**Kick-off: four-wheel unmanned ground vehicle**

Field crews need a battery-driven, remotely operated carrier that takes stores and a radio relay over sand, gravel and rough grass where nobody should walk. We plan 100 a year at a middle price.

**Work**
- It carries 160 kg of cargo on an open deck, plus a relay radio in an equipment locker that comes off without tools.
- Fully loaded, it climbs a firm 25° slope and turns round on the spot on gravel.
- It reaches 9 km/h on the level and clears a 140 mm stone.
- It runs four hours on one charge, at a mean draw of 1.2 kW.
- The operator must see ahead and behind.

**Limits**
- With antennas up it fits in 1.8 m length, 1.3 m width and 1.9 m height.
- Without cargo, but with the locker, it stays below 450 kg.
- It works from -20 to 45 °C in rain and dust, to IP54.

**Safety and recovery**
- The operator, or a bystander at either end, can stop it whatever the software does.
- It holds on the 25° slope without power.
- A dead vehicle can be rolled away, and takes a rope pull of 4.5 kN at either end.

**Interfaces**
- It uses the fleet's wheel: 596 mm across the tyre, 200 mm wide, 12-inch rim, four M10 x 1.25 studs on a 130 mm circle, 100 mm pilot.

**Service**
- Drive adjustment, fuses and electronics must be reachable with the equipment in place.

**Making**
- We are a sheet-metal and welding shop. Our mill can't take a complete vehicle body, and this volume won't pay for moulds or casting tools.

## Design

I start with the weight, because slope, turning and brakes all follow from it. My budget is 325 kg with locker and stand. The piece list already adds up to about 374 kg, an estimate until one is weighed, so I size everything for 374 + 160 = 534 kg, or 5.24 kN.

A 25° slope takes 5.24 x sin 25° = 2.21 kN. Rolling drag of 5% adds 0.24 kN, so the tyres must push with 2.45 kN for as long as the climb lasts.

**Turning on the spot, and where two motors fit**

Steered front wheels can't turn the vehicle on the spot. A 596 x 200 mm tyre swung by 30° also reaches 236 mm inward from its middle, which would push the hull wall from 340 to 239 mm off the centreline. I fix the wheels and run the two sides at unequal speeds. A wheelbase of 895 mm, shorter than the 950 mm track, keeps the scrubbing moment down.

A motor in each wheel would have to be sized for the moment when one wheel has all the grip. One motor per side, chained to both wheels, sends its torque to whichever wheel can use it.

Each drive set, from reducer face to encoder, is about 376 mm long. Two in line across the hull need 752 mm. The bay between the inner walls is 400 mm, and would be only 550 mm at the full permitted width. So one set lies in front of the battery and one behind, turned half a turn, and both sides share the same pieces.

The deck could lie between the tyres, but they leave only 750 mm. I put it above them, 920 mm wide, with 24 mm of air over the tyre. That works only because the axles don't move: the soft tyres are the only springing. Tube rails and six lashing eyes hold the cargo.

**Torque at the tyre**

The motor gives 14 N m rated, and 22 N m at the controller's current limit. A 20:1 planetary reducer and sprockets of 15 and 24 teeth make 32:1. At 90% efficiency each side has 14 x 32 x 0.9 = 403 N m rated and 633 N m peak. On a 298 mm radius the two sides push 2.70 kN continuously, against the 2.45 kN needed.

For turning, the geometry asks each side for 0.69 of its available grip. At a grip of 0.7 that is 0.69 x 0.7 x 2.62 kN x 0.298 m = 377 N m. Rolling drag adds 39 N m, which makes 416 N m, just over the rated 403. Rated torque is therefore enough up to a grip of about 0.68, and grippier ground draws on the peak.

The worst chain pull is 22 x 20 x 0.95 = 418 N m over the pinion's 61 mm pitch radius, or 6.8 kN. A 16B-1 chain breaks at 60 kN. The reducer allows 520 N m peak and 9 kN on its output bearings.

The double pinion drives the near axle by 38 links and the far one by 84. If one chain breaks, the other wheel still drives and brakes. A jack screw lifts the motor plate by up to 17 mm to take up wear in the short chain; an idler in a slotted post tightens the long one.

**Axles in a hull that doesn't fit the mill**

The hull is a welded tub. One folded sheet of 2.66 mm S355 makes floor and raked ends, and flat walls close it. A tube frame with loose panels would need far more sealing. Laser and press brake need no special tooling at 100 a year.

Bearing seats can't be bored in the finished hull. I weld the 8 mm pads and their ribs to each flat side wall first, and bore each pad there for its 94 mm spigot. Both 6208 bearings sit in one turned 6061 housing, in a single bore, so their alignment doesn't depend on welding. They are 96 mm apart. With the short chain pulling 60 mm inboard, the inner one takes 6.8 x 156 / 96 = 11.1 kN. Wheel load and side slip on level ground add up to 4.1 kN, and the tyre's push adds 2.0 kN if one wheel takes a side's whole peak torque. Even if all of these pointed the same way, they would make 17.2 kN. A 6208 stands about 18 kN at rest, so there is little to spare. On a slope the lower wheels carry more: that sum awaits the centre of gravity, and above 18 kN calls for a stronger bearing.

The axle is 42CrMo4, 40 mm at the bearings. Hubs and chain wheels are C45 on 1:10 cones with keys, so they come off with a puller. A double-lip seal behind a turning shield keeps sand out.

Thin webs across each chain bay tie the inner wall to side wall and deck beside the motor, where the chains pull.

**Stopping without software**

A 20 N m spring-applied brake sits on each motor's tail. Through 32:1 that is 640 N m a side, or 4.3 kN at the tyres, against 2.2 kN on the slope. The coil supply for brakes and contactors runs through a radio stop receiver and a button at each end, so any of the three cuts drive and closes the brakes. For towing, a T-handle on the deck releases each brake by cable, and a switch then keeps the drives off.

**Energy, cables and air**

The lithium iron phosphate pack holds 51.2 V x 100 Ah = 5.12 kWh, or 4.3 hours at 1.2 kW. It stands low between the motors and warms itself. A brake chopper burns braking energy that a full or cold pack refuses. It takes 1 kW for long, but a loaded 25° descent at 1 m/s returns up to 2 kW: that needs a larger resistor or a slower descent.

Power passes a 200 A fuse, an isolator and two contactors. Power cables follow the right inner wall and signals the left. They pass under the drive sets, which can then be lifted out. The motor leads hang in a bow that allows for chain adjustment. Fans blow filtered air through the hull and onto each motor.

Motors, reducers, brakes, controllers, battery, chains, bearings, radios and the two cameras are bought.

**Building and opening it**

The order is: side walls with bored pads, tub, deck and rails, paint, axle cartridges from outside, then power electronics and drive sets from above, chains, electronics box, cables and battery. Hatches, stand, locker and wheels come last.

Four 5052 hatches close on foam, which 4 mm spacer heads keep from being crushed. The drive, fuse and rear hatches open with the stand in place. The battery hatch doesn't; I accept that, because the battery rarely comes out.

The locker sits over four screw heads and is held by two toggle latches. Its two plugs sit under its floor, inside the stand's pedestal. So with the latches open it is first raised far enough to pull them, and then lifts off.

**Against the brief**

- Envelope: met. 1,635 mm from the leaning antenna's tip to the front rail eyes, 1,150 mm wide, 1,700 mm high.
- Mass below 450 kg: 374 kg estimated, to be weighed. That is 15% over my own budget.
- Cargo of 160 kg: the drive is sized for it. Deck and hatches are to be load-tested. Bulky loads need the stand taken off, and the relay with it: open until the buyer says what must travel together.
- Climb of 25°: met at rated torque, with 10% in hand. The tilt sensor also lowers torque on slopes, but never below the motor's rated 14 N m, which leaves that much. Motor heat on a long climb at 45 °C is to be tested.
- Turning on the spot: met to a grip of about 0.68 at rated torque, and above that on peak.
- Speed: met, 3,000 / 32 = 94 rpm, or 10.5 km/h.
- Ground clearance: 163 mm under the drain plugs at full tyre radius. Tyre squash under load is to be measured.
- Four hours: met on paper with 7% spare, by a new pack run flat. Ageing will take more than that, so a larger pack is needed. Cold weather is to be tested.
- View ahead and behind: met, one camera each way.
- Stops: missed on steep slopes. The wiring cuts drive and closes the brakes whatever the software does; closing time is to be tested. But a sudden stop downhill could pitch the vehicle over, so a tilt sensor lowers its speed above 15°; that protection does depend on software. Before release the brakes must be made too weak to lift the uphill wheels at any speed, yet strong enough to hold on the slope; the stop then gets longer.
- Holding on the slope: missed. The 20 N m brakes, which the model still has, have the torque, but weaker ones must take their place. Whether these can hold and still keep the uphill wheels down under tall cargo is to be worked out once the centre of gravity is measured.
- Rolling it away: not shown yet. The two hand releases open the brakes, but the push that also turns reducers and motors is to be measured.
- Rope pull: missed by the tow ring; the rest is to be tested. The 40 x 7.94 mm rib just below the ring would see 106 MPa if it took the whole 4.5 kN with clamped ends, and 213 MPa, 60% of its yield, if they hinge. Its end welds matter. At 4.76 mm thick it would see 355 MPa, its yield, with hinged ends. The M12 ring must give way to one rated for this pull: a DIN 580 eye of that size carries 3.4 kN in line.
- IP54 and -20 to 45 °C: to be tested. The electronics box isn't sealed, so its board is varnished against dew, all but the sockets.
- Fleet wheel: met, four studs on 130 mm and a 99.7 mm pilot.
- Locker without tools: latches and plugs need none, but whether the cables have enough slack to reach the plugs is to be tested.
- Service access: met on paper. Drive hatch and rear hatch reach under the stand's legs, and the drive hatch also 0.4 mm under a cross bar, so they can't be lifted straight up. Working them out from under the stand is to be tried.
- Making: no moulds or casting tools. Whether the mill takes a 1.51 m side wall, and who turns and cuts the axle and chain parts, is to be settled.
- Price: not costed.

design.py (build123d, millimetres) builds the pieces and their assembly, and ends with product, the parts list, where each made piece names the folder of its shop programs. Its other words: bodies: what moves as one, the first standing still; joins: how the copies of a body hold; joints: a tree, each at 0 in the pose drawn; couples: gears, screws, belts and cables; followers: pushed along until they touch; rolls: how it runs on the floor; cables: drawn only; order: each copy with the way it comes from, and how far; show: about six seconds of the product at work; along: threaded on before the wire is fixed; carries: the load of its use; yearly: how many are made in a year; spec: the ratings, loads, sizes and flows of such a product; drives: what moves each axis; tools: tool points with their payload; unit: two parts of one bought reducer or screw; tolerances: datums, sizes and fits that matter, by piece. Part 1 of 4:

FILE: design.py
"""Four-wheel skid-steer unmanned carrier. X runs forward, Y to the left, Z up.

The right drive is the left one turned half a turn about Z, so both share all their pieces."""
import math
from collections import namedtuple

from build123d import *


def sin(degrees):
    return math.sin(math.radians(degrees))


def cos(degrees):
    return math.cos(math.radians(degrees))


def tan(degrees):
    return math.tan(math.radians(degrees))


# A sawn tube along X. h is None if it is round; start and end are the angles of the cuts;
# notches are the diameters of the two tubes that it stands between, and length then runs from axis to axis.
Tube = namedtuple("Tube", "w h wall length start end notches", defaults=(0, 0, None))
Chain = namedtuple("Chain", "pitch roller inside inner pin width height waist plate tooth")  # ISO 606
Case = namedtuple("Case", "length width height")

# ---- Stock
THIN, LIGHT, SHEET, STRIP, RIB, SLAB, PLATE, BLOCK, THICK = 1.21, 1.9, 2.66, 3.42, 4.76, 6.35, 7.94, 12.7, 15.88
TUBE_WALL, RAIL_WALL, TUBE_CORNER = 2, 1.6, 4
CLEAR = {3: 3.4, 4: 4.5, 6: 6.6, 8: 9, 10: 11, 12: 13, 16: 16.5, 20: 21, 22: 22.5}
PITCH = {3: 0.5, 4: 0.7, 6: 1, 8: 1.25, 10: 1.5, 12: 1.75, 16: 1.5, 20: 2.5, 22: 1.5}
CLINCH_HOLE = {3: 4.2, 4: 5.4, 6: 8.7}
SEALED_HOLE, SEAL_RING_T, LEAD_IN = 12.5, 1.5, 0.5
EDGE_BREAK = 0.3  # on panels that are too large to tumble
FLANGE_NUT = {8: (17.9, 8), 12: (26, 12)}  # DIN 6923

# ---- Wheels
TYRE_R, TYRE_W, KNOB_H, KNOBS = 298, 200, 12, 27
KNOB_ROWS = [(0, 286, 0, 0), (31, 284, 8, 0.5), (59, 277, 24, 0), (84, 258, 56, 0.5)]  # across, radius, lean, stagger
KNOB = Case(36, 20, 2 * KNOB_H)
BEAD_R, FLANGE_R, WELL_R, RIM_HALF, RIM_T = 152.4, 167, 136, 80, 2.4  # 12-inch bead seat
DISC_Z, DISC_R, DISC_T, VALVE_R = -5, 104, 3, 112
RIM_GUARD, RIM_GUARD_R = (180, 88), 4  # the rib on each side wall of the tyre
STUD_CIRCLE, PILOT_D, STUD_KNURL, STUD_L = 130, 100, 12, 38
TRACK = 950
AXLE_Z = TYRE_R

# ---- Chain drive: a double pinion drives the near axle by the primary chain and the far one by the link chain
CHAIN = Chain(25.4, 15.88, 17.02, 25.45, 8.28, 36.1, 21.08, 16.9, 3.1, 16.2)  # 16B-1; 60 kN, nine times its greatest pull
PINION_TEETH, WHEEL_TEETH, IDLER_TEETH, REDUCTION = 15, 24, 12, 20
TOOTH_SEAT, TOOTH_RISE, TOOTH_BEVEL, FLANK_L = 8.1, 5.2, (12, 2), 12  # ISO 606 gap form
WHEELBASE, PRIMARY_LINKS, LINK_LINKS, PRIMARY_RISE = 895, 38, 84, 58
PRIMARY_CENTRES = 232.1  # closes the primary chain
IDLER_X, IDLER_Z = -300, 496.8  # closes a new link chain
PRIMARY_Y, ROW_PITCH = 230, 45
LINK_Y = PRIMARY_Y + ROW_PITCH
WHEEL_RECESS, WHEEL_HOLE, WHEEL_HOLE_CIRCLE, PINION_RECESS, PINION_WAIST = 156, 40, 110, 84, 56
SPLINES, SPLINE_CORE, SPLINE_D, SPLINE_W, SPLINE_PLAY = 8, 32, 38, 6, 0.08  # ISO 14, centred on its core
MOTOR_X = WHEELBASE / 2 - PRIMARY_CENTRES * cos(PRIMARY_RISE)
MOTOR_Z = AXLE_Z + PRIMARY_CENTRES * sin(PRIMARY_RISE)
RATIO = REDUCTION * WHEEL_TEETH / PINION_TEETH
MOTOR_RATED, MOTOR_PEAK, MOTOR_RPM, EFFICIENCY = 14, 22, 3000, 0.9  # the controller's current limit sets the peak

# ---- Hull
HULL_END, HULL_TOP, RAKE = 755, 620, 28
HULL_HALF, BAY_HALF, FLOOR_Z = 340, 200, 180
FLOOR_TOP, DECK_Z = FLOOR_Z + SHEET, HULL_TOP + SHEET
RIB_X, RIB_FOOT, RIB_REACH, RIB_KNEE = 140, 14, 100, 90
TOW_Z, TOW_RING_D, TOW_ROD, TOW_PAD = 546, 64, 10, 70
PASSAGE_Z, TOW_RIB_Z, TOW_RIB_W = 485, 507, 40  # the inner walls end low to pass cables, and carry the tow ribs
WINDOWS = [(0, 508, 330, 166), (0, 274, 330, 122), (276, 298, 96, 170), (-276, 298, 96, 170)]  # x, z, length, height
WHEEL_WINDOW = 214  # passes a chain wheel through the inner wall
BAY_W, BAY_Y = HULL_HALF - BAY_HALF - 2 * SHEET, (HULL_HALF + BAY_HALF) / 2
WALL_Y = HULL_HALF - SHEET
WEB_SPAN, WEB_Z, WEB_HOLE, WEB_HOLE_Z = 188, 415, 60, 566  # a web across the chain bay at each side of the drive
LINK_WAY, PRIMARY_WAY, WAY_W = (516, 598), (444, 520), 54  # where the chains pass the webs, with room to sag
AXLE_RIB_X, AXLE_RIB = 66, [(FLOOR_TOP, 38), (380, 38), (HULL_TOP, 18)]  # z, depth
CROSS_X, CROSS_W, CROSS_H = 196, 45, 40
SHELF_X, SHELF_Z, SHELF_W, SHELF_LIP, SHELF_WINDOW = 545, 450, 220, 30, (100, 300)
DRAINS = [(0, 270), (0, -270), (450, 0)]
DRAIN_D, DRAIN_H, DRAIN_HOLE = 38, 12, 20
CLIP_XS, CLIP_Z, CLIP_BORE, CLIP_ARM = (-150, 0, 150), 330, 22, 24

# ---- Axle cartridges and hubs; places along an axle count from the middle of the hull
AXLE_D, AXLE_FIT, SHOULDER_D, SHOULDER_W, AXLE_HOLE, PAD = 40, 0.01, 48, 8, 126, 140
BEARING_D, BEARING_W, BEARING_RING, BEARING_YS, END_PLAY = 80, 18, 52.6, (281, 377), 0.3  # 6208
BALL_ROW, BALL_EDGE = 72, 4
SHOULDER_R = 1  # the largest fillet that a 6208 clears
TAPER, TAPER_D, TAPER_DRAW, HUB_L = 10, 39, 2, ROW_PITCH  # 1:10 cones to ISO 1119
TAPER_TIP = TAPER_D - HUB_L / TAPER
HUB_BOSS_D, HUB_FLANGE_D, HUB_FLANGE_T, HUB_PILOT_L = 62, 156, 10, 6
HUB_BOSS_L = HUB_L - HUB_FLANGE_T - HUB_PILOT_L
HUB_Y = TRACK / 2 + DISC_Z - HUB_FLANGE_T - HUB_BOSS_L
PILOT_PLAY, PULLER_CIRCLE = 0.3, 76
KEY, KEY_FLOOR, KEY_TOP, KEY_IN = Case(36, 10, 8), 13.5, 21.8, 23  # DIN 6885 A
AXLE_THREAD, AXLE_TIP, RELIEF_D, RELIEF_W = 20, 31, 16.4, 5
WASHER_D, WASHER_T, CASTLE_H, CASTLE_CROWN, CASTLE_SLOT, PIN_HOLE, PIN_AT = 50, 6, 22, 28, (4.5, 6), 4, 24.5  # DIN 935, ISO 1234
AXLE_FROM, AXLE_TO = PRIMARY_Y - AXLE_TIP, HUB_Y + HUB_L + AXLE_TIP
CIRCLIP_T, CIRCLIP_GROOVE, CIRCLIP_SLOT = 2.5, 83.5, 2.65  # DIN 472
CIRCLIP_Y, FLANGE_Y = BEARING_YS[1] + BEARING_W + END_PLAY, HULL_HALF + PLATE
HOUSING_FROM, HOUSING_TO, HOUSING_D, HOUSING_LIP, HOUSING_NOSE = 277, 410, 90, 72, 92
SPIGOT_D, SPIGOT_PLAY, HOUSING_FLANGE, HOUSING_FLANGE_T, HOUSING_CIRCLE = 94, 0.04, 130, 10, 112
O_RING_BORE, O_RING_CORD, O_RING_GROOVE, O_RING_SLOT, O_RING_Y = 90, 2, 90.8, 2.8, HULL_HALF + 3.5
SEAL_W, SEAL_Y = 7, 402
SHIELD_Y, SHIELD_D, SHIELD_CUP, SHIELD_DEPTH, SHIELD_T, SHIELD_HUB, SHIELD_L = 407, 100, 95, 4.5, 7.5, 58, 19
SHIELD_SCREW_AT, SHIELD_BORE = 13.5, 40.1

# ---- Drive sets, brake releases and idlers
MOTOR_PLATE, PLATE_DROP, PLATE_BOLTS, REDUCER_SLOT = (196, 182), 3, (160, 128), 92
ADJUST = (-3, 17)  # the drive set's travel, which takes up 3% of the primary chain
PLATE_TOP = MOTOR_Z + MOTOR_PLATE[1] / 2 - PLATE_DROP
JACK_LUG, JACK_SEAT, JACK_OUT, JACK_Z, JACK_L = (24, 32), (24, 18), 12, 576, 35
REDUCER_D, REDUCER_L, REDUCER_PILOT, REDUCER_NOSE, REDUCER_CIRCLE, REDUCER_FLANGE, OUTPUT_D = 115, 140, 80, 20, 100, 12, 45
MOTOR_D, MOTOR_L, MOTOR_CIRCLE, MOTOR_PILOT, MOTOR_SHAFT, ROTOR_D = 180, 150, 150, 110, 19, 100
BRAKE_D, BRAKE_L, BRAKE_CIRCLE, ENCODER_D, ENCODER_L, ENCODER_EARS = 128, 50, 112, 58, 28, 72
DRIVE_Y, MOTOR_TAIL, SHAFT_NOSE = BAY_HALF - PLATE, -REDUCER_L - MOTOR_L, 30 - REDUCER_L
SHAFT_TAIL = MOTOR_TAIL - BRAKE_L - ENCODER_L - 8
ENCODER_HUB, ENCODER_BORE, ENCODER_SCREW_AT = 20, 12, SHAFT_TAIL + 4
LEVER_TURN, LEVER_AT, LEVER_R, LEVER_PIN, ADJUSTER_L = -30, MOTOR_TAIL - 22, 104, 8, 14
RELEASE_AT, RELEASE_PULL, RELEASE_DEPTH = (600, -295), 15, 45
IDLER_W, IDLER_RING, IDLER_LOWEST = 17.7, 29, 425  # from there to the post's top it takes up three pitches
POST_W, POST_TOP, POST_NUT = 56, 572, 44.45
POST_Y = LINK_Y + IDLER_W / 2 + THICK

# ---- Deck, frame and rails
FRAME_X, FRAME_D, RAIL_D, HOOP_D = 737, 38.1, 34.925, 31.75
FRAME_Y = 450
FRAME_Z, RAIL_Z, HOOP_Z, HOOP_BEND = DECK_Z + FRAME_D / 2, 821, 956, 2 * HOOP_D
FRAME_END, HOOP_Y = FRAME_X + FRAME_D / 2, FRAME_Y - (RAIL_D + HOOP_D) / 2
DECK_HALF, UPRIGHT_Y = FRAME_Y + 10, 55
POST_XS, LASHING_XS = (-630, 0, 630), (-535, 42, 586)
LASHING_W, LASHING_H, LASHING_HOLE = 56, 102, 24
CAP_T, CAP_SPIGOT, CAP_SPIGOT_D = 5, 10, 31.2
SIDE_TUBE = Tube(FRAME_D, None, RAIL_WALL, 2 * FRAME_X, -45, 45)
END_TUBE = Tube(FRAME_D, None, RAIL_WALL, 2 * FRAME_Y, -45, 45)
RAIL = Tube(RAIL_D, None, RAIL_WALL, 2 * FRAME_END - CAP_T)
RAIL_POST = Tube(31.75, 31.75, RAIL_WALL, RAIL_Z - FRAME_Z, notches=(FRAME_D, RAIL_D))
UPRIGHT = Tube(HOOP_D, None, RAIL_WALL, HOOP_Z - FRAME_Z, notches=(FRAME_D, HOOP_D))
MAST_SOCKET = Tube(34.925, 34.925, TUBE_WALL, 218)
MAST_X = -FRAME_END - MAST_SOCKET.w / 2
MAST_PIVOT, MAST_BOLTS, MAST_RAKES = 165, 70, (0, 4)
MAST_D, MAST_TOP, WHIP_D, WHIP_TOP, MAST_FEED = 20, 1433, 7, 1700, 90
MAST_Z = DECK_Z + MAST_PIVOT

# ---- Hatches and deck fittings
# Drive, fuse and rear hatch open with the stand in place; the middle one is for the battery, over which the stand must come off.
HATCH_HALF, NOSE_HALF, HATCH_LAP = 300, 185, 24
BATTERY_EDGE, DRIVE_EDGES, FUSE_EDGES, REAR_STEP = 169, (220, 428), (527, 660), 540
OPENINGS = {"Hatch": [(-BATTERY_EDGE, BATTERY_EDGE, HATCH_HALF)], "Drive hatch": [(*DRIVE_EDGES, HATCH_HALF)],  # from, to, half width
            "Rear hatch": [(-REAR_STEP, -DRIVE_EDGES[0], HATCH_HALF), (-FUSE_EDGES[1], -DRIVE_EDGES[0], NOSE_HALF)],
            "Fuse hatch": [(*FUSE_EDGES, NOSE_HALF)]}
SCREW_IN = HATCH_LAP / 2
WIDE_ROW, NOSE_ROW = [k * (HATCH_HALF + SCREW_IN) / 3 for k in (-3, -1, 1, 3)], [k * (NOSE_HALF + SCREW_IN) for k in (-1, 0, 1)]
SCREW_ROWS = {"Hatch": [(-BATTERY_EDGE - SCREW_IN, WIDE_ROW), (0, WIDE_ROW[::3]), (BATTERY_EDGE + SCREW_IN, WIDE_ROW)],
              "Drive hatch": [(DRIVE_EDGES[0] - SCREW_IN, WIDE_ROW), (DRIVE_EDGES[1] + SCREW_IN, WIDE_ROW)],
              "Rear hatch": [(SCREW_IN - DRIVE_EDGES[0], WIDE_ROW), (-(REAR_STEP + DRIVE_EDGES[0]) / 2, WIDE_ROW[::3]),
                             (-REAR_STEP - SCREW_IN, WIDE_ROW[::3] + NOSE_ROW[::2]), (-FUSE_EDGES[1] - SCREW_IN, NOSE_ROW)],
              "Fuse hatch": [(FUSE_EDGES[0] - SCREW_IN, NOSE_ROW[::2]), (FUSE_EDGES[0] - SCREW_IN, (-66, 66)), (FUSE_EDGES[1] + SCREW_IN, NOSE_ROW)]}
HATCH_SCREWS = {name: [(x, y) for x, ys in rows for y in ys] for name, rows in SCREW_ROWS.items()}
DECK_SCREWS = [p for points in HATCH_SCREWS.values() for p in points]
GASKET_T, GASKET_FITTED, SPACER_D, RIVET_HOLE, RIVET_DEPTH = 6, 4, 12, 9, 13  # closed-cell EPDM foam
HATCH_Z, TAB_W, TAB_L, TAB_RISE = DECK_Z + GASKET_FITTED, 70, 30, 35
BEAM_X, BEAM_H, STRIP_BEAM_X, STRIP_BEAM_H = (BATTERY_EDGE + DRIVE_EDGES[0]) / 2, 36, 495, 30
STIFFENER, STIFFENER_Y = Case(300, 60, 22), 90
REAR_STIFFENER_L, REAR_STIFFENER_X = 420, -(FUSE_EDGES[1] + DRIVE_EDGES[0]) / 2
SCUPPERS = [(x, y) for x in (-690, -60, 690) for y in (-415, 415)]
VENT_AT, ISOLATOR_AT, CHARGE_AT, ACCESS_HOLE = (-690, 305), (640, 275), (685, -290), 20
ISOLATOR_H, ISOLATOR_STUDS, BAYONET = 50, 36, Case(15, 3, 3)
GLANDS_AT = [(630, -255), (-702, 255), (700, 55), (-700, -55)]  # cameras and stop buttons
RADIO_HOLE_AT, GROMMET_HOLE, GROMMET_BORE = (-620, -286), 25, 19

# ---- Radio box and cameras
RADIO_BOX, RADIO_AT = Tube(107.95, 152.4, TUBE_WALL, 179), (-638, -318)
PLUG_ZS, GNSS_D, GNSS_H = (769, 729), 68, 72
RADIO_COVER, RADIO_COVER_AT, RADIO_VENT_AT = (54, 58), (-621, 750), (-606, 682)
FEED_ZS, FEED_X, RADIO_Z, RADIO_SCREWS = (700, 750), -615, 725, 70
RADIO, RADIO_CAP_H, CAP_SCREW_DOWN = Case(30, 100, 110), 22, 11
CAMERA_HOUSING, CAMERA_Z = Tube(127, 133.35, TUBE_WALL, 130), 880
CAMERA_X, CAMERA_PLATE = FRAME_X - HOOP_D / 2, (134, 140)
CAMERA_D, CAMERA_EARS, CAMERA_DEPTHS = 46, 68, (65, 26)
WING, STOP_AT, RECEIVER_AT, RECEIVER = 103, (120, 32), (122, -38), Case(60, 50, 24)  # on the camera plates

# ---- Battery and electrics
BATTERY, TRAY, BATTERY_PAD = Case(330, 300, 250), Case(340, 310, 30), Case(310, 80, 5)
BATTERY_Z = FLOOR_TOP + LIGHT + BATTERY_PAD.height
BATTERY_TOP, BATTERY_PLUGS, BATTERY_PLUG_H = BATTERY_Z + BATTERY.height, [(110, 132), (110, 108), (110, -120)], 30
PAD_Y, STRAP_X, STRAP_W, STRAP_GAP, STRAP_LUG, STRAP_Z = 70, 140, 32, 7, 36, 410
STRAP_SCREW_Y = BAY_HALF - STRAP_LUG / 2
STRAP_PAD = Case(270, STRAP_W, 10)
CONTROLLER_X, CONTROLLER, CONTROLLER_BASE, CONTROLLER_STUDS = 312, Case(150, 190, 56), 6, (120, 220)
SPREADER, TERMINAL_X, TERMINAL_YS, TERMINAL_H = (160, 250), 60, (-70, -35, 0, 35, 70), 12
MOUNTS, MOUNT_D, MOUNT_H, MOUNT_STUD = (140, 250), 20, 15, 18
PANEL, PANEL_Z, EAR, EAR_T = (190, 370), SHELF_Z + MOUNT_H, 8, 4
FUSE, CONTACTOR, BLOCK_BAR = Case(84, 34, 25), Case(58, 58, 66), Case(72, 26, 20)
CONVERTER, PRECHARGE, SMALL_FUSE, NETWORK_UNIT = Case(74, 74, 32), Case(50, 34, 32), Case(40, 20, 20), Case(50, 60, 50)
FUSE_AT, SMALL_FUSE_AT, CONVERTER_AT, PRECHARGE_AT = Pos(35, 162), Pos(18, 121), Pos(42, -78), Pos(35, -162)
CONTACTOR_X, CONTACTOR_YS, CONTACTOR_STUD, BUSBAR_W = 48, (70, 0), 14, 24
BLOCK_X, BLOCK_YS, BLOCK_STUD, FUSE_STUD, STUD_H = -42, (10, -100), 25, 25, 16
FUSE_STUDS, CONTACTOR_STUDS = [(s * FUSE_STUD, 0) for s in (1, -1)], [(0, s * CONTACTOR_STUD) for s in (1, -1)]
BLOCK_STUDS, BUSBAR_SPAN = [(k * BLOCK_STUD, 0) for k in (-1, 0, 1)], CONTACTOR_YS[0] - CONTACTOR_YS[1] - 2 * CONTACTOR_STUD
BOOT_D, BOOT_H, BOOT_WALL, BOOT_SPOUT, LUG_RISE = 22, 21, 2, (24, 15), 7
CHOPPER, CHOPPER_X = Case(220, 70, 50), -472
E_BOX, E_LID_H, NETWORK_AT = Case(190, 300, 80), 16, [Pos(42, -80), Pos(-42, -80)]
BOARD, BOARD_Y, BOARD_HOLES, STANDOFF_H = Case(126, 150, 1.6), 60, (116, 140), 10
SOCKET_XS, ENTRY_ZS, ENTRY_PITCH, ENTRY_CUT = (-38, 48), (42, 54), 16, (164, 28)
ENTRY_YS = [116 - k * ENTRY_PITCH for k in range(10)]
UPPER_ENTRY_YS = [ENTRY_YS[k] + ENTRY_PITCH / 2 for k in (6, 4, 3)]
ENTRY_Y, ENTRY_Z = sum(ENTRY_YS) / len(ENTRY_YS), sum(ENTRY_ZS) / 2

# ---- Cooling: filtered air comes in under the front overhang and leaves under the rear one; a fan blows on each motor
FILTER_Y, FILTER_Z, FILTER_CUT, FILTER_FLANGE, FILTER_SCREWS, FILTER_DEPTHS = 130, 557, 92, (104, 122), (60, 108), (45, 15)
FAN, FAN_BORE, FAN_SCREWS, FAN_PLATE, FAN_LAP = Case(120, 120, 25), 115.6, (105, 105), 132, 16

# ---- Stand and locker
STAND_X, LOCKER_Z, LOCKER_TILT, PEDESTAL_Z = 103, 924, 2, 755
BAR_XS, BAR_BOLT_Y, BAR_FOOT = (477, -170), 385, 44
CROSS_BAR = Tube(50.8, 25.4, TUBE_WALL, 816)
BAR_SLEEVE, SLEEVE_HOLE = Tube(19.05, None, 4, CROSS_BAR.h - TUBE_WALL), 19.5
BAR_TOP, PLUG_T, PLUG_DEPTH = DECK_Z + BLOCK + CROSS_BAR.h, 2, 7
PEDESTAL = Tube(127, 127, 3, LOCKER_Z - RIB - PEDESTAL_Z, 0, -LOCKER_TILT)
FRONT_LEG_Z, FRONT_LEG = 893, Tube(38.1, 38.1, RAIL_WALL, 372, -29, 0)
REAR_LEG_Z, REAR_LEG = 862, Tube(38.1, 38.1, RAIL_WALL, 362, -25, 0)
BRACE = Tube(31.75, 31.75, RAIL_WALL, 340, -45, 0)
BRACE_BOLT_AT, NUT_M10_H = 70, 8.4
BRACE_SLEEVE = BAR_SLEEVE._replace(length=BRACE.w - BRACE.wall)
FRONT_CHEEK = [(-25, 0), (25, 0), (54, 31), (54, 55), (14, 84), (-60, 108), (-84, 84), (-78, 36), (-25, 22)]
FRONT_CHEEK_EYES = [((-56, 44), 48, 26), ((54, 31), 50, 22), ((0, 62), 54, CLEAR[10])]  # middle, outside, hole
REAR_CHEEK = [(-25, 0), (25, 0), (48, 30), (48, 130), (-55, 84), (-55, 25)]
REAR_CHEEK_HOLES = [(-28, 50), (-12, 24)]
TOP_PLATE = (210, 328)
TOP_PLATE_HOLE, LOCKER_BOLTS, LOCKER_PLUGS, GRIP_BACKING = 110, (170, 270), 44, (290, 70)
LOCKER_L, LOCKER_SKIRT, LOCKER_SEAM, LOCKER_H, LOCKER_LID_H = 642, 38, 181, 315, 22
LOCKER_W, LOCKER_LAP, SLIP, LID_SCREW_X = 300, 12, 0.5, 220
BAND_L, BAND_W = LOCKER_L + 2 * THIN, LOCKER_W + 2 * THIN
LID_SCREW_Z = LOCKER_H - 2 * THIN - CAP_SCREW_DOWN
REAR_GRIP = [(0, 52), (-101, 18), (-135, -40), (-114, -70), (0, -36)]
REAR_GRIP_EYE = [(-84, 3), (-30, 24), (-24, -8), (-72, -13)]
FRONT_GRIP = [(0, 184), (95, 206), (108, 252), (136, 282), (128, 296), (24, 252), (0, 264)]
FRONT_GRIP_EYE = (84, 232)
HANDLE_AT, HANDLE = (-65, -90), Case(120, 25, 28)
DOUBLER, END_PLATE, END_PLATE_Z, LID_LIP = (190, 32), (60, 50), 150, (16, 10)
LATCH_W, LATCH_T, LATCH_WIRE, LATCH_PIN, LATCH_BASE, LATCH_LEVER = 26, 2, 4, 5, 62, 70
LATCH_PIVOT, BAIL_PIVOT, BAIL_REACH, LATCH_OPEN, BAIL_SWING = (0, 12.4), (-10, 9.2), 36, 130, 170  # along the wall, off the wall
LATCH_H, LATCH_STOP_W = LATCH_PIVOT[1] + 10, 10
HOOK_SEAT, HOOK_NOTCH = -5, (42, 3)
HOOK = [(-22, -RIB), (3, -RIB), (3, 3), (15, 3), (15, -8), (11.5, -8), (11.5, HOOK_SEAT), (6.5, HOOK_SEAT), (3, -14), (-10, -14)]
CONDUIT_WAY = [(294, 0), (296, 77), (271, 149), (181, 180), (70, 120), (-35, 98), (-165, 118), (-234, 108), (-255, 58), (-250, 0)]
CONDUIT, CONDUIT_RIBS, CONDUIT_EARS, CONDUIT_SLIT = (58, 26), 52, 80, (9, 4)
STUBS = [((-182, 90), 48, 100, 278, 0), ((45, 90), 20, 110, 293, 6)]  # place, base across, base high, tip, lean
RELAY_RADIO, RELAY_AT = Case(120, 90, 60), Pos(-190, 0)

FLIP = Rot(0, 180, 0)


# ======================================================== Shared features

def grid(size):
    """The corners of a centred rectangle."""
    return [(i * size[0] / 2, j * size[1] / 2) for i in (1, -1) for j in (1, -1)]


def ring(d, count=4, start=0):
    """Points on a bolt circle."""
    return [(d / 2 * cos(start + 360 * k / count), d / 2 * sin(start + 360 * k / count)) for k in range(count)]


def ears(case):
    """The two screw holes of a flanged case."""
    return [(s * (case.length / 2 + EAR), 0) for s in (1, -1)]


def ear_holes(units):
    return [tuple((place * Pos(*p)).position)[:2] for place, case in units for p in ears(case)]


def hull_x(z):
    """The outside of the raked hull end at a height."""
    return HULL_END - (HULL_TOP - z) * tan(RAKE)


def holes(points, d, depth=None):
    with Locations(*points):
        Hole(d / 2, depth)


def disc(d, z0, z1, points=((0, 0),), mode=Mode.ADD):
    with Locations(*[(x, y, (z0 + z1) / 2) for x, y in points]):
        Cylinder(d / 2, abs(z1 - z0), mode=mode)


def block(length, width, z0, z1, at=(0, 0), mode=Mode.ADD):
    with Locations((*at, (z0 + z1) / 2)):
        Box(length, width, abs(z1 - z0), mode=mode)


def cut_edges(part, t, bend_axis):
    """The outline on both faces of a bent sheet."""
    bend_lines = part.faces().filter_by(GeomType.CYLINDER).edges().filter_by(bend_axis)
    return part.edges().filter_by(lambda edge: abs(edge.length - t) > 0.01) - bend_lines


def break_edges(edges, size):
    """Dresses a panel's open cut edges; a size of 0 leaves it as it comes off the laser."""
    if size:
        chamfer(edges, size)


def outline(points, radius=0, plane=Plane.XY):
    """A closed polygon, with rounded corners if a radius is given."""
    area = sum(a[0] * b[1] - a[1] * b[0] for a, b in zip(points, points[1:] + points[:1]))
    with BuildSketch(plane) as sketch:
        Polygon(*(points if area > 0 else points[::-1]), align=None)
        if radius:
            fillet(sketch.vertices(), radius)
    return sketch.sketch


def half_section(points):
    """Half the section of a round piece, as (radius, z)."""
    return outline(points, plane=Plane.XZ)


def rounded(length, width, radius, plane=Plane.XY):
    with BuildSketch(plane) as sketch:
        RectangleRounded(length, width, radius)
    return sketch.sketch


def hexagon(flats, z=0):
    with BuildSketch(Plane.XY.offset(z)) as sketch:
        RegularPolygon(flats / 2, 6, major_radius=False)
    return sketch.sketch


def folded(points, t, plane=Plane.XZ):
    """The section of a sheet that lies left of a line of points, bent at an inner radius of its thickness."""
    line = [Vector(*p) for p in points]
    ways = [(b - a).normalized() for a, b in zip(line, line[1:])]
    lefts = [Vector(-w.Y, w.X) for w in ways]
    back = [p + (a + b) * (t / (1 + a.dot(b))) for p, a, b in zip(line, lefts[:1] + lefts, lefts + lefts[-1:])]
    with BuildSketch(plane) as sketch:
        Polygon(*[(p.X, p.Y) for p in line + back[::-1]], align=None)
        for k in range(1, len(line) - 1):
            inner, outer = (back[k], line[k]) if ways[k - 1].cross(ways[k]).Z > 0 else (line[k], back[k])
            fillet(sketch.vertices().sort_by_distance(inner)[0], t)
            fillet(sketch.vertices().sort_by_distance(outer)[0], 2 * t)
    return sketch.sketch


def channel(width, height, t, plane=Plane.XZ):
    """A U with its back on z = 0."""
    return folded([(-width / 2, height), (-width / 2, 0), (width / 2, 0), (width / 2, height)], t, plane)


def hat(width, height, brim, t):
    """A strap over something of that width and height, with a foot at each side."""
    x = width / 2
    return folded([(-x - brim, 0), (-x, 0), (-x, height), (x, height), (x, 0), (x + brim, 0)], t)


def pan(size, t):
    """A tray with four flanges, relieved at the corners."""
    relief = 3 * t
    with BuildPart() as tray:
        extrude(channel(size.length, size.height, t), size.width / 2 - relief, both=True)
        extrude(channel(size.width, size.height, t, Plane.YZ), size.length / 2 - relief, both=True)
        for s in (1, -1):  # above the reliefs the flanges reach into the corners
            block(t, size.width - 2 * t - 0.6, relief, size.height, (s * (size.length - t) / 2, 0))
            block(size.length - 2 * t - 0.6, t, relief, size.height, (0, s * (size.width - t) / 2))
    return tray.part


def lid_for(length, width, height, t):
    return Case(length + 2 * (t + SLIP), width + 2 * (t + SLIP), height)


def horn(notch, w):
    """How far from the other tube's axis a notched tube is sawn off, so that its horns end blunt."""
    return round(math.sqrt(notch ** 2 - (w - RAIL_WALL) ** 2) / 2, 1)


def sawn(tube):
    with BuildPart() as part:
        with BuildSketch(Plane.YZ.offset(-tube.w)):
            if tube.h:
                RectangleRounded(tube.w, tube.h, TUBE_CORNER)
                RectangleRounded(tube.w - 2 * tube.wall, tube.h - 2 * tube.wall, TUBE_CORNER - tube.wall, mode=Mode.SUBTRACT)
            else:
                Circle(tube.w / 2)
                Circle(tube.w / 2 - tube.wall, mode=Mode.SUBTRACT)
        extrude(amount=tube.length + 2 * tube.w)
        first, last = [horn(d, tube.w) for d in tube.notches] if tube.notches else (0, 0)
        split(bisect_by=Plane((first, 0, 0), z_dir=(1, 0, -tan(tube.start))))
        split(bisect_by=Plane((tube.length - last, 0, 0), z_dir=(-1, 0, tan(tube.end))))
        for x, d in zip((0, tube.length), tube.notches or ()):
            holes([(x, 0)], d)
    return part.part


# ======================================================== Hull

def make_belly(edge_break=EDGE_BREAK):
    top = HULL_TOP - SHEET * sin(RAKE)
    half = [(hull_x(FLOOR_Z), 0), (hull_x(top), top - FLOOR_Z)]
    with BuildPart() as belly:
        extrude(folded([(-x, z) for x, z in half[::-1]] + half, SHEET), WALL_Y, both=True)
        break_edges(cut_edges(belly, SHEET, Axis.Y) - belly.edges().group_by(Axis.Z)[-1], edge_break)
        holes(DRAINS, DRAIN_HOLE, 2 * SHEET)
        holes([tuple(place.position)[:2] for place in FLOOR_STUDS], 6, 2 * SHEET)
        holes([Pos(0, 0, -FLOOR_Z) * place for place in TOWS], SEALED_HOLE, 2 * SHEET)
        for place in at([up(-FLOOR_Z)], *FILTERS):
            extrude(rounded(FILTER_CUT, FILTER_CUT, 8, Plane(place)), -SHEET, mode=Mode.SUBTRACT)
            holes(at([place], *on(grid(FILTER_SCREWS))), CLEAR[4], 2 * SHEET)
    return belly.part


def make_side_wall(edge_break=EDGE_BREAK):
    half = [(hull_x(z), z - AXLE_Z) for z in (FLOOR_Z, HULL_TOP)]
    with BuildPart() as wall:
        extrude(outline(half + [(-x, z) for x, z in half[::-1]]), SHEET)
        fillet(wall.edges().filter_by(Axis.Z).group_by(Axis.Y)[0], 2 * SHEET)
        break_edges(wall.edges().filter_by(Plane.XY) - wall.edges().group_by(Axis.Y)[-1], edge_break)
        holes(ring(WHEELBASE, 2), AXLE_HOLE)
    return wall.part


def make_inner_wall():  # Y is the height above ground
    inset, limber = SHEET / cos(RAKE), 15  # the cut corners let water run to the drains
    horn_x, (rear, front) = hull_x(TOW_RIB_Z) - inset, [MOTOR_X + s * (WEB_SPAN - LIGHT) / 2 for s in (-1, 1)]
    end = [(hull_x(FLOOR_TOP) - inset - limber, FLOOR_TOP), (hull_x(FLOOR_TOP + limber) - inset, FLOOR_TOP + limber),
           (horn_x, TOW_RIB_Z), (horn_x - TOW_RIB_W, TOW_RIB_Z), (horn_x - 2 * TOW_RIB_W, PASSAGE_Z)]
    top = [(front + 40, PASSAGE_Z), (front + limber, HULL_TOP), (front, HULL_TOP), (front, JACK_Z), (rear, JACK_Z), (rear, HULL_TOP),
           (-DRIVE_EDGES[0], HULL_TOP), (-DRIVE_EDGES[0], PASSAGE_Z)]
    with BuildPart() as wall:
        extrude(outline(end + top + [(-x, z) for x, z in end[::-1]]), SHEET)
        with BuildSketch():
            with Locations((MOTOR_X, MOTOR_Z + ADJUST[0] - REDUCER_SLOT / 2)):  # the drive set drops in from above
                RectangleRounded(REDUCER_SLOT, MOTOR_PLATE[1], 10, align=(Align.CENTER, Align.MIN))
            for x, z, length, height in WINDOWS:
                with Locations((x, z)):
                    RectangleRounded(length, height, 30)
        extrude(amount=SHEET, mode=Mode.SUBTRACT)
        holes([(s * WHEELBASE / 2, AXLE_Z) for s in (1, -1)], WHEEL_WINDOW)
        holes([(0, FLOOR_TOP)], DRAIN_HOLE)  # drains the battery well into the chain bay
        holes([(MOTOR_X + u, MOTOR_Z + v) for u, v in grid(PLATE_BOLTS)], CLEAR[10])
        holes([(x, CLIP_Z + CLIP_ARM) for x in CLIP_XS], CLEAR[6])
    return wall.part


def make_axle_rib():  # leads the wheel's overhung moment to floor and deck
    with BuildPart() as rib:
        extrude(outline([(0, HULL_TOP), (0, FLOOR_TOP), *[(-depth, z) for z, depth in AXLE_RIB]]), STRIP)
    return rib.part


def make_outer_pad():  # welded tight all round and in the axle hole, then bored on the ribbed side wall before that joins the hull
    with BuildPart() as pad:
        extrude(rounded(PAD, PAD, 20), PLATE)
        Hole(SPIGOT_D / 2)
        chamfer(pad.edges().filter_by(GeomType.CIRCLE).group_by(Axis.Z)[-1].sort_by(SortBy.RADIUS)[-1], 2 * LEAD_IN)
        holes(ring(HOUSING_CIRCLE, 6, 30), 8)
    return pad.part


def make_bay_web():  # ties the inner wall to side wall and deck against the chains' pull; X is across the hull
    with BuildPart() as web:
        block(BAY_W, HULL_TOP - WEB_Z, 0, LIGHT, (BAY_Y, (WEB_Z + HULL_TOP) / 2))
        for low, high in (LINK_WAY, (WEB_Z - 20, WEB_Z + 20)):
            extrude(rounded(WAY_W, high - low, 8, Plane((LINK_Y, (low + high) / 2, 0))), LIGHT, mode=Mode.SUBTRACT)
    return web.part


def make_notched_bay_web():
    low, high = PRIMARY_WAY
    with BuildPart() as web:
        block(BAY_W, HULL_TOP - WEB_Z, 0, LIGHT, (BAY_Y, (WEB_Z + HULL_TOP) / 2))
        extrude(rounded(2 * WAY_W, high - low, 8, Plane((PRIMARY_Y - WAY_W / 2, (low + high) / 2, 0))), LIGHT, mode=Mode.SUBTRACT)
        holes([(LINK_Y, WEB_HOLE_Z)], WEB_HOLE)
    return web.part


def make_tow_rib():
    with BuildPart() as rib:
        block(TOW_RIB_W, 2 * (BAY_HALF + SHEET), 0, PLATE)
    return rib.part


def make_cross_member():
    with BuildPart() as member:
        extrude(channel(CROSS_W, CROSS_H, SHEET), BAY_HALF, both=True)
    return member.part


def make_shelf():
    with BuildPart() as shelf:
        extrude(folded([(-SHELF_W / 2, 0), (SHELF_W / 2, 0), (SHELF_W / 2, SHELF_LIP)], LIGHT), BAY_HALF, both=True)
        holes(grid(MOUNTS), CLINCH_HOLE[6])
        extrude(rounded(*SHELF_WINDOW, 30), LIGHT, mode=Mode.SUBTRACT)
    return shelf.part


def make_side_rib(edge_break=EDGE_BREAK):
    depth = HULL_TOP - FLOOR_Z - 10
    with BuildPart() as rib:
        extrude(outline([(0, 0), (0, -depth), (RIB_FOOT, RIB_FOOT - depth), (RIB_FOOT, -RIB_KNEE),
                         (RIB_REACH, -RIB_FOOT), (RIB_REACH, 0)]), RIB)
        seams = rib.edges().group_by(Axis.X)[0] + rib.edges().group_by(Axis.Y)[-1]
        break_edges(rib.edges().filter_by(Plane.XY) - seams, edge_break)
    return rib.part


def make_tow_pad():
    with BuildPart() as pad:
        extrude(rounded(TOW_PAD, TOW_PAD, 10), PLATE)
        Hole(CLEAR[12] / 2)
    return pad.part


def make_drain_boss():
    with BuildPart() as boss:
        disc(DRAIN_D, 0, DRAIN_H)
        chamfer(boss.edges().sort_by(Axis.Z)[-1], 1)
        Hole(16 / 2)  # M16 x 1.5, for a DIN 908 plug
    return boss.part


# ======================================================== Deck, hatches and rails

def hatch_outline(names, grow):
    """The deck's openings under these hatches, grown all round."""
    with BuildSketch() as sketch:
        for start, end, half_width in [box for name in names for box in OPENINGS[name]]:
            with Locations(((start + end) / 2, 0)):
                Rectangle(end - start + 2 * grow, 2 * (half_width + grow))
        fillet(sketch.vertices(), 10)
    return sketch.sketch


def make_deck_plate(edge_break=EDGE_BREAK):
    with BuildPart() as deck:
        extrude(rounded(2 * FRAME_END, 2 * DECK_HALF, 5), SHEET)
        extrude(hatch_outline(OPENINGS, 0), SHEET, mode=Mode.SUBTRACT)
        holes(SCUPPERS, CLEAR[16])
        break_edges(deck.edges().filter_by(Plane.XY), edge_break)
        holes(DECK_SCREWS, RIVET_HOLE)
        holes([(x, s * BAR_BOLT_Y) for x in BAR_XS for s in (1, -1)], CLEAR[10])
        holes([ISOLATOR_AT, CHARGE_AT], CLEAR[22])
        holes([VENT_AT, *GLANDS_AT, *at(SIDES, Pos(*RELEASE_AT))], CLEAR[16])
        holes(ACCESS_AT, ACCESS_HOLE)
        holes([RADIO_HOLE_AT], GROMMET_HOLE)
    return deck.part


def make_hatch(edge_break=EDGE_BREAK, name="Hatch"):  # with a turned-up tab at each side to lift it by
    start, end, half_width = OPENINGS[name][0]
    bend = half_width + HATCH_LAP + 2 * SHEET
    tab = [(bend, 0), (bend + TAB_L * cos(TAB_RISE), TAB_L * sin(TAB_RISE))]
    with BuildPart() as hatch:
        extrude(hatch_outline([name], HATCH_LAP), SHEET)
        extrude(folded([(-y, z) for y, z in tab[::-1]] + tab, SHEET, Plane.YZ.offset((start + end) / 2)), TAB_W / 2, both=True)
        break_edges(cut_edges(hatch, SHEET, Axis.X), edge_break)
        holes(HATCH_SCREWS[name], 7)
    return hatch.part


def make_drive_hatch(edge_break=EDGE_BREAK):
    return make_hatch(edge_break, "Drive hatch")


def make_rear_hatch(edge_break=EDGE_BREAK):
    return make_hatch(edge_break, "Rear hatch")


def make_fuse_hatch(edge_break=EDGE_BREAK):
    return make_hatch(edge_break, "Fuse hatch")


def make_hatch_stiffener(length=STIFFENER.length):
    with BuildPart() as stiffener:
        extrude(channel(STIFFENER.width, STIFFENER.height, LIGHT, Plane.YZ), length / 2, both=True)
    return stiffener.part


def make_rear_hatch_stiffener():  # spans the rear opening from end to end
    return make_hatch_stiffener(REAR_STIFFENER_L)


def make_hatch_gasket(names=("Hatch", "Drive hatch", "Rear hatch")):  # it stays glued to the deck
    with BuildPart() as gasket:
        extrude(hatch_outline(names, HATCH_LAP + 2), GASKET_T)
        extrude(hatch_outline(names, 1), GASKET_T, mode=Mode.SUBTRACT)
        holes([p for name in names for p in HATCH_SCREWS[name]], SPACER_D)
    return gasket.part


def make_fuse_hatch_gasket():
    return make_hatch_gasket(["Fuse hatch"])


def make_hatch_beam():  # the web of a T, whose flange is the deck between two hatches
    with BuildPart() as beam:
        block(2 * BAY_HALF, BEAM_H, 0, RIB, (0, -BEAM_H / 2))
    return beam.part


def make_strip_beam():  # under the deck between drive hatch and fuse hatch
    with BuildPart() as beam:
        block(2 * WALL_Y, STRIP_BEAM_H, 0, STRIP, (0, -STRIP_BEAM_H / 2))
    return beam.part


def make_side_tube():
    return sawn(SIDE_TUBE)


def make_end_tube():
    with BuildPart() as tube:
        add(sawn(END_TUBE))
        holes([(END_TUBE.length / 2, 0, -FRAME_D / 2)], 4, 3 * TUBE_WALL)  # vents the welded frame
    return tube.part


def make_rail():
    return sawn(RAIL)


def make_rail_post():
    return sawn(RAIL_POST)


def make_hoop_upright():
    return sawn(UPRIGHT)


def make_hoop():
    foot, rise = horn(FRAME_D, HOOP_D), HOOP_Z - FRAME_Z
    with BuildPart() as hoop:
        with BuildLine() as path:
            FilletPolyline((-HOOP_Y, foot), (-HOOP_Y, rise), (HOOP_Y, rise), (HOOP_Y, foot), radius=HOOP_BEND)
        with BuildSketch(Plane((-HOOP_Y, foot, 0), z_dir=(0, 1, 0))):
            Circle(HOOP_D / 2)
            Circle(HOOP_D / 2 - RAIL_WALL, mode=Mode.SUBTRACT)
        sweep(path=path.line)
        holes([Rot(0, 90, 0)], FRAME_D)
    return hoop.part


def make_rail_cap():
    with BuildPart() as cap:
        disc(RAIL_D, 0, CAP_T)
        disc(CAP_SPIGOT_D, -CAP_SPIGOT, 0)
        chamfer(cap.edges().sort_by(Axis.Z)[0], 1)
        Hole(8 / 2)
    return cap.part


def make_lashing_eye():
    with BuildPart() as eye:
        block(LASHING_W, LASHING_H, 0, SLAB, (0, LASHING_H / 2))
        fillet(eye.edges().filter_by(Axis.Z).group_by(Axis.Y)[-1], 10)
        holes([(0, LASHING_H - LASHING_W / 2)], LASHING_HOLE)
    return eye.part


def mast_holes(rake):
    return [(MAST_PIVOT + s * MAST_BOLTS / 2 * cos(rake), -s * MAST_BOLTS / 2 * sin(rake)) for s in (1, -1)]


def make_mast_socket(rake=MAST_RAKES[0]):
    with BuildPart() as socket:
        add(sawn(MAST_SOCKET))
        holes(mast_holes(rake), CLEAR[6])
    return socket.part


def make_raked_mast_socket():
    return make_mast_socket(MAST_RAKES[1])


def radio_box_holes():
    """Place and diameter of each hole in the radio box's walls."""
    own = RADIO_BOX_AT.inverse()
    return ([(own * place, CLEAR[16]) for place in [*PLUGS, *FEEDS, RADIO_VENT]]
            + [(own * place, CLEAR[4]) for place in RADIO_FIXINGS]
            + [(own * place * Pos(0, 0, -THIN - SLIP), CLINCH_HOLE[4]) for place in CAP_SCREWS])


def make_radio_box():
    with BuildPart() as box:
        add(sawn(RADIO_BOX))
        for place, d in radio_box_holes():
            holes([place], d, 2 * TUBE_WALL)
    return box.part


def make_radio_cover():
    with BuildPart() as cover:
        extrude(rounded(*RADIO_COVER, 4), LIGHT)
    return cover.part


def make_radio_cap():
    with BuildPart() as cap:
        add(pan(lid_for(RADIO_BOX.w, RADIO_BOX.h, RADIO_CAP_H, THIN), THIN))
        Hole(CLEAR[16] / 2)
        holes([Pos(0, 0, THIN + GASKET_FITTED + CAP_SCREW_DOWN) * Rot(0, 90, 0)], CLEAR[4])
    return cap.part


def make_cap_gasket():
    with BuildPart() as gasket:
        extrude(rounded(RADIO_BOX.w + 2 * SLIP, RADIO_BOX.h + 2 * SLIP, TUBE_CORNER), GASKET_T)
        extrude(rounded(RADIO_BOX.w - 4 * GASKET_T, RADIO_BOX.h - 4 * GASKET_T, TUBE_CORNER), GASKET_T, mode=Mode.SUBTRACT)
    return gasket.part


def make_camera_housing():
    with BuildPart() as housing:
        add(sawn(CAMERA_HOUSING))
        holes([(CAMERA_LEAD_AT, 0, -CAMERA_HOUSING.h / 2)], GROMMET_HOLE, 2 * TUBE_WALL)
    return housing.part


def make_camera_back():
    with BuildPart() as back:
        extrude(rounded(*CAMERA_PLATE, 6), SHEET)
    return back.part


def make_camera_plate():  # its wing carries a stop button, and at the rear the stop receiver
    with BuildPart() as plate:
        extrude(rounded(CAMERA_PLATE[0] + WING, CAMERA_PLATE[1], 6, Plane((WING / 2, 0, 0))), SHEET)
        Hole(CAMERA_D / 2 + 1)
        holes(ring(CAMERA_EARS, 2, 90), CLINCH_HOLE[4])
        holes([STOP_AT], CLEAR[22])
        holes(ear_holes([(Pos(*RECEIVER_AT), RECEIVER)]), CLEAR[4])
    return plate.part


# ======================================================== Axles and drive

def axle_end(face, out, seat_end, shoulder, stock=0):
    """One end of the axle from its tip to its bearing's shoulder; stock is what turning leaves for grinding."""
    tip, seat, small = AXLE_THREAD / 2, (AXLE_D + AXLE_FIT) / 2 + stock, face - out * TAPER_DRAW

    def cone(y):
        return (TAPER_TIP + abs(y - face) / TAPER) / 2 + stock, y

    return [(tip - 2, face + out * AXLE_TIP), (tip, face + out * (AXLE_TIP - 2)), (tip, small), (cone(small)[0] - 1, small),
            cone(small - out), cone(seat_end), (seat, seat_end - out), (seat, shoulder), (SHOULDER_D / 2, shoulder)]


def axle_ends(stock=0):
    return (axle_end(PRIMARY_Y, -1, LINK_Y + 3, BEARING_YS[0] + BEARING_W, stock),
            axle_end(HUB_Y + HUB_L, 1, HUB_Y - 3, BEARING_YS[1], stock))


def axle_waist():
    """Between the two shoulders, from the inner one outward."""
    start, end, ramp = BEARING_YS[0] + BEARING_W + SHOULDER_W, BEARING_YS[1] - SHOULDER_W, 10
    return [(SHOULDER_D / 2, start), (AXLE_D / 2, start + ramp), (AXLE_D / 2, end - ramp), (SHOULDER_D / 2, end)]


def make_axle():
    inner, outer = axle_ends()
    with BuildPart() as axle:
        revolve(half_section([(0, AXLE_FROM), *inner, *axle_waist(), *outer[::-1], (0, AXLE_TO)]))
        fillet([axle.edges().filter_by_position(Axis.Z, y - 0.1, y + 0.1).sort_by(SortBy.RADIUS)[0] for _, y in (inner[-1], outer[-1])], SHOULDER_R)
        for end in AXLE_ENDS:
            with Locations(end):
                disc(AXLE_THREAD + 1, -TAPER_DRAW, RELIEF_W - TAPER_DRAW, mode=Mode.SUBTRACT)
                disc(RELIEF_D, -TAPER_DRAW, RELIEF_W - TAPER_DRAW)
            with BuildSketch(Plane(end * radial(KEY_FLOOR, -KEY_IN))):
                SlotOverall(KEY.length, KEY.width)
            extrude(amount=KEY.height, mode=Mode.SUBTRACT)
            holes([end * radial(0, PIN_AT)], PIN_HOLE)
    return axle.part


def hub_profile():
    boss, flange, pilot, face = HUB_BOSS_D / 2, HUB_FLANGE_D / 2, (PILOT_D - PILOT_PLAY) / 2, HUB_BOSS_L + HUB_FLANGE_T
    return [(boss - 1, 0), (boss, 1), (boss, HUB_BOSS_L - 2), (boss + 2, HUB_BOSS_L), (flange - 1, HUB_BOSS_L),
            (flange, HUB_BOSS_L + 1), (flange, face - 1), (flange - 1, face), (pilot, face), (pilot, HUB_L - 1), (pilot - 1, HUB_L)]


def bore_profile(bottom, top):
    """A hub's bore between two diameters, with a lead-in at each end, from the top down."""
    slope = (top - bottom) / 2 * LEAD_IN / HUB_L
    return [(top / 2 + LEAD_IN, HUB_L), (top / 2 - slope, HUB_L - LEAD_IN), (bottom / 2 + slope, LEAD_IN), (bottom / 2 + LEAD_IN, 0)]


def keyway():
    block(KEY_TOP, KEY.width, 0, HUB_L, (KEY_TOP / 2, 0), Mode.SUBTRACT)


def make_hub():
    with BuildPart() as hub:
        revolve(half_section(hub_profile() + bore_profile(TAPER_D, TAPER_TIP)))
        keyway()
        holes(ring(STUD_CIRCLE), STUD_KNURL)
        holes(ring(PULLER_CIRCLE, start=30), 8)
    return hub.part


def housing_profiles():
    """Outside from the inner end outward, and inside on the way back."""
    body, spigot, flange, nose, bore = HOUSING_D / 2, (SPIGOT_D - SPIGOT_PLAY) / 2, HOUSING_FLANGE / 2, HOUSING_NOSE / 2, BEARING_D / 2
    face = FLANGE_Y + HOUSING_FLANGE_T
    return ([(body - 1, HOUSING_FROM), (body, HOUSING_FROM + 1), (body, HULL_HALF - 5), (spigot, HULL_HALF - 1), (spigot, FLANGE_Y),
             (flange, FLANGE_Y), (flange, face), (nose + 2, face), (nose, face + 2), (nose, HOUSING_TO - LEAD_IN), (nose - LEAD_IN, HOUSING_TO)],
            [(bore + LEAD_IN, HOUSING_TO), (bore, HOUSING_TO - 1), (bore, BEARING_YS[0]), (HOUSING_LIP / 2, BEARING_YS[0]),
             (HOUSING_LIP / 2, HOUSING_FROM)])


def make_bearing_housing():  # both bearings and the seal share one bore, and the spigot centres it in the pad
    outside, inside = housing_profiles()
    with BuildPart() as housing:
        revolve(half_section(outside + inside))
        disc(CIRCLIP_GROOVE, CIRCLIP_Y + CIRCLIP_T - CIRCLIP_SLOT, CIRCLIP_Y + CIRCLIP_T, mode=Mode.SUBTRACT)
        with BuildSketch(Plane.XZ):
            with Locations((O_RING_GROOVE / 2, O_RING_Y)):
                Rectangle(O_RING_CORD, O_RING_SLOT, align=(Align.MIN, Align.CENTER))
        revolve(mode=Mode.SUBTRACT)
        holes([(*p, FLANGE_Y) for p in ring(HOUSING_CIRCLE, 6, 30)], CLEAR[8])
    return housing.part

def shield_profiles():
    rim, hub, bore, cup = SHIELD_D / 2, SHIELD_HUB / 2, SHIELD_BORE / 2, SHIELD_CUP / 2
    return ([(rim - LEAD_IN, 0), (rim, LEAD_IN), (rim, SHIELD_T), (hub, SHIELD_T), (hub, SHIELD_L - LEAD_IN), (hub - LEAD_IN, SHIELD_L)],
            [(bore + LEAD_IN, SHIELD_L), (bore, SHIELD_L - LEAD_IN), (bore, SHIELD_DEPTH + LEAD_IN),
             (bore + LEAD_IN, SHIELD_DEPTH), (cup, SHIELD_DEPTH), (cup, 0)])


def make_sand_shield():
    outside, inside = shield_profiles()
    with BuildPart() as shield:
        revolve(half_section(outside + inside))
        holes([Pos(SHIELD_HUB / 2, 0, SHIELD_SCREW_AT) * Rot(0, 90, 0)], 6, SHIELD_HUB / 4)
    return shield.part


def pitch_radius(teeth):
    return CHAIN.pitch / 2 / sin(180 / teeth)


def polar(r, angle):
    return Vector(r * cos(angle), r * sin(angle))


def tooth_flank(teeth, inset=0):
    """The +Y flank of the tooth gap on +X: its foot, middle and end, and the centre of its arc."""
    seating, flank_r = 65 - 45 / teeth, 0.16 * CHAIN.roller * (teeth + 2)
    centre = Vector(pitch_radius(teeth), 0) - polar(TOOTH_SEAT + flank_r, -seating)
    return [centre + polar(flank_r + inset, math.degrees(u * FLANK_L / flank_r) - seating) for u in (0, 0.5, 1)] + [centre]


def tooth_gaps(teeth, z):
    foot, middle, end = [(p.X, p.Y) for p in tooth_flank(teeth)[:3]]
    with BuildSketch() as gap:
        with BuildLine():
            for s in (1, -1):
                ThreePointArc(*[(x, s * y) for x, y in (foot, middle, end)])
            ThreePointArc(foot, (pitch_radius(teeth) - TOOTH_SEAT, 0), (foot[0], -foot[1]))
            Line(end, (end[0], -end[1]))
        make_face()
    with BuildSketch(Plane.XY.offset(z)) as gaps:
        with PolarLocations(0, teeth):
            add(gap.sketch)
    return gaps.sketch


def row_profile(teeth, recess, hub):
    """A row of teeth about z = 0, recessed from below to its middle: from the recess's floor round to the hub."""
    half, tip, (long, deep) = CHAIN.tooth / 2, pitch_radius(teeth) + TOOTH_RISE, TOOTH_BEVEL
    return [(recess / 2 - 1, 0), (recess / 2, -1), (recess / 2, -half), (tip - long, -half), (tip, deep - half), (tip, half - deep),
            (tip - long, half), (hub / 2 + 2, half), (hub / 2, half + 2)]


def turned_over(profile):
    return [(r, HUB_L - z) for r, z in profile]


def wheel_profile():
    return row_profile(WHEEL_TEETH, WHEEL_RECESS, HUB_BOSS_D) + [(HUB_BOSS_D / 2, HUB_L - 1), (HUB_BOSS_D / 2 - 1, HUB_L)]


def make_chain_wheel(bore=(TAPER_TIP, TAPER_D)):  # its teeth lie at the small end of its cone
    with BuildPart() as wheel:
        revolve(half_section(wheel_profile() + bore_profile(*bore)))
        extrude(tooth_gaps(WHEEL_TEETH, 0), CHAIN.tooth / 2, both=True, mode=Mode.SUBTRACT)
        keyway()
        holes(ring(WHEEL_HOLE_CIRCLE, 6, 30), WHEEL_HOLE)
    return wheel.part


def make_link_sprocket():  # its teeth lie at the large end
    return make_chain_wheel((TAPER_D, TAPER_TIP))


def spline_outline(play=0):
    """The ribs of the straight-sided spline, as a star that is laid over its core."""
    half, top = (SPLINE_W - play) / 2, SPLINE_D / 2 - 2 * play
    rib = [Vector(top, -half), Vector(top, half), Vector(half / tan(180 / SPLINES), half)]
    return [tuple(p.rotate(Axis.Z, 360 * k / SPLINES))[:2] for k in range(SPLINES) for p in rib]


def make_pinion():
    row = row_profile(PINION_TEETH, PINION_RECESS, PINION_WAIST)
    with BuildPart() as pinion:
        revolve(half_section(row + turned_over(row)[::-1] + bore_profile(SPLINE_CORE, SPLINE_CORE)))
        for z in (0, ROW_PITCH):
            extrude(tooth_gaps(PINION_TEETH, z), CHAIN.tooth / 2, both=True, mode=Mode.SUBTRACT)
        extrude(outline(spline_outline()), HUB_L, mode=Mode.SUBTRACT)
    return pinion.part


def make_motor_plate():  # Y is down
    with BuildPart() as plate:
        extrude(rounded(*MOTOR_PLATE, 5, Plane((0, PLATE_DROP, 0))), PLATE)
        with BuildSketch():
            with Locations(*[(x, y + sum(ADJUST) / 2) for x, y in grid(PLATE_BOLTS)]):
                SlotCenterToCenter(ADJUST[1] - ADJUST[0], CLEAR[10], rotation=90)
        extrude(amount=PLATE, mode=Mode.SUBTRACT)
        Hole(REDUCER_PILOT / 2)
        holes(ring(REDUCER_CIRCLE, start=45), CLEAR[10])
    return plate.part


def make_jack_lug():  # on top of the motor plate; its screw lifts the drive set
    with BuildPart() as lug:
        block(*JACK_LUG, 0, PLATE, (0, JACK_LUG[1] / 2 - JACK_OUT - PLATE))
        Hole(10 / 2)
    return lug.part


def make_jack_seat():
    with BuildPart() as seat:
        block(*JACK_SEAT, 0, RIB)
    return seat.part


def make_idler_post():  # the idler slides into its slot from above, and is clamped there; Y is up
    height = POST_TOP - FLOOR_TOP
    with BuildPart() as post:
        extrude(channel(POST_W, WALL_Y - POST_Y, SHEET), height, dir=(0, 1, 0))
        with BuildSketch():
            SlotCenterPoint((0, height), (0, IDLER_LOWEST - FLOOR_TOP), CLEAR[20])
        extrude(amount=SHEET, mode=Mode.SUBTRACT)
    return post.part


def make_idler_nut():  # the post keeps it from turning
    with BuildPart() as nut:
        block(POST_NUT, POST_NUT, 0, THICK)
        Hole(20 / 2)
    return nut.part


def make_idler_spacer():
    return make_washer(CLEAR[20], POST_NUT, THICK)


# ======================================================== Battery mount and electrics

def make_battery_tray():
    with BuildPart() as tray:
        add(pan(TRAY, LIGHT))
        extrude(rounded(TRAY.length - 60, 50, 20), LIGHT, mode=Mode.SUBTRACT)  # welded to the floor through this slot
    return tray.part


def make_battery_pad():
    with BuildPart() as pad:
        extrude(rounded(BATTERY_PAD.length, BATTERY_PAD.width, 8), BATTERY_PAD.height)
    return pad.part


def make_battery_strap():
    with BuildPart() as strap:
        extrude(hat(BATTERY.width + 2, BATTERY_TOP + STRAP_GAP - STRAP_Z, STRAP_SCREW_Y + 10 - BATTERY.width / 2, SHEET), STRAP_W / 2, both=True)
        holes(ring(2 * STRAP_SCREW_Y, 2), 7)
    return strap.part


def make_strap_lug():
    with BuildPart() as lug:
        block(STRAP_W, STRAP_LUG, 0, PLATE)
        Hole(6 / 2)
    return lug.part


def make_fan_plate():
    top = HULL_TOP - BEAM_H + FAN_LAP - MOTOR_Z
    with BuildPart() as plate:
        extrude(rounded(FAN_PLATE, FAN_PLATE / 2 + top, 8, Plane((0, (top - FAN_PLATE / 2) / 2, 0))), SHEET)
        Hole(FAN_BORE / 2)
        holes(grid(FAN_SCREWS), CLINCH_HOLE[4])
    return plate.part


def make_strap_pad():
    with BuildPart() as pad:
        extrude(rounded(STRAP_PAD.length, STRAP_PAD.width, 4), STRAP_PAD.height)
    return pad.part


def make_heat_spreader():
    with BuildPart() as spreader:
        extrude(rounded(*SPREADER, 8), SLAB)
        holes(grid(CONTROLLER_STUDS), CLEAR[8])
    return spreader.part


def make_power_panel():
    with BuildPart() as panel:
        extrude(rounded(*PANEL, 8), SLAB)
        holes(grid(MOUNTS), CLEAR[6])
        holes(ear_holes(PANEL_UNITS), CLEAR[4])
    return panel.part


def make_busbar():
    with BuildPart() as bar:
        extrude(rounded(BUSBAR_W, BUSBAR_SPAN + BUSBAR_W, 4), SHEET)
        holes(ring(BUSBAR_SPAN, 2, 90), CLEAR[8])
    return bar.part


def make_electronics_box():
    with BuildPart() as box:
        add(pan(E_BOX, LIGHT))
        holes(grid(MOUNTS), CLEAR[6])
        holes(ear_holes([(place, NETWORK_UNIT) for place in NETWORK_AT]), CLEAR[4])
        holes([(x, y + BOARD_Y) for x, y in grid(BOARD_HOLES)], CLINCH_HOLE[3])
        extrude(rounded(*ENTRY_CUT, 4, Plane(ENTRY_AT)), -LIGHT, mode=Mode.SUBTRACT)
    return box.part


def make_electronics_lid():
    with BuildPart() as lid:
        add(pan(lid_for(E_BOX.length + 1, E_BOX.width + 1, E_LID_H, LIGHT), LIGHT))
        holes(grid(MOUNTS), CLEAR[6])
    return lid.part
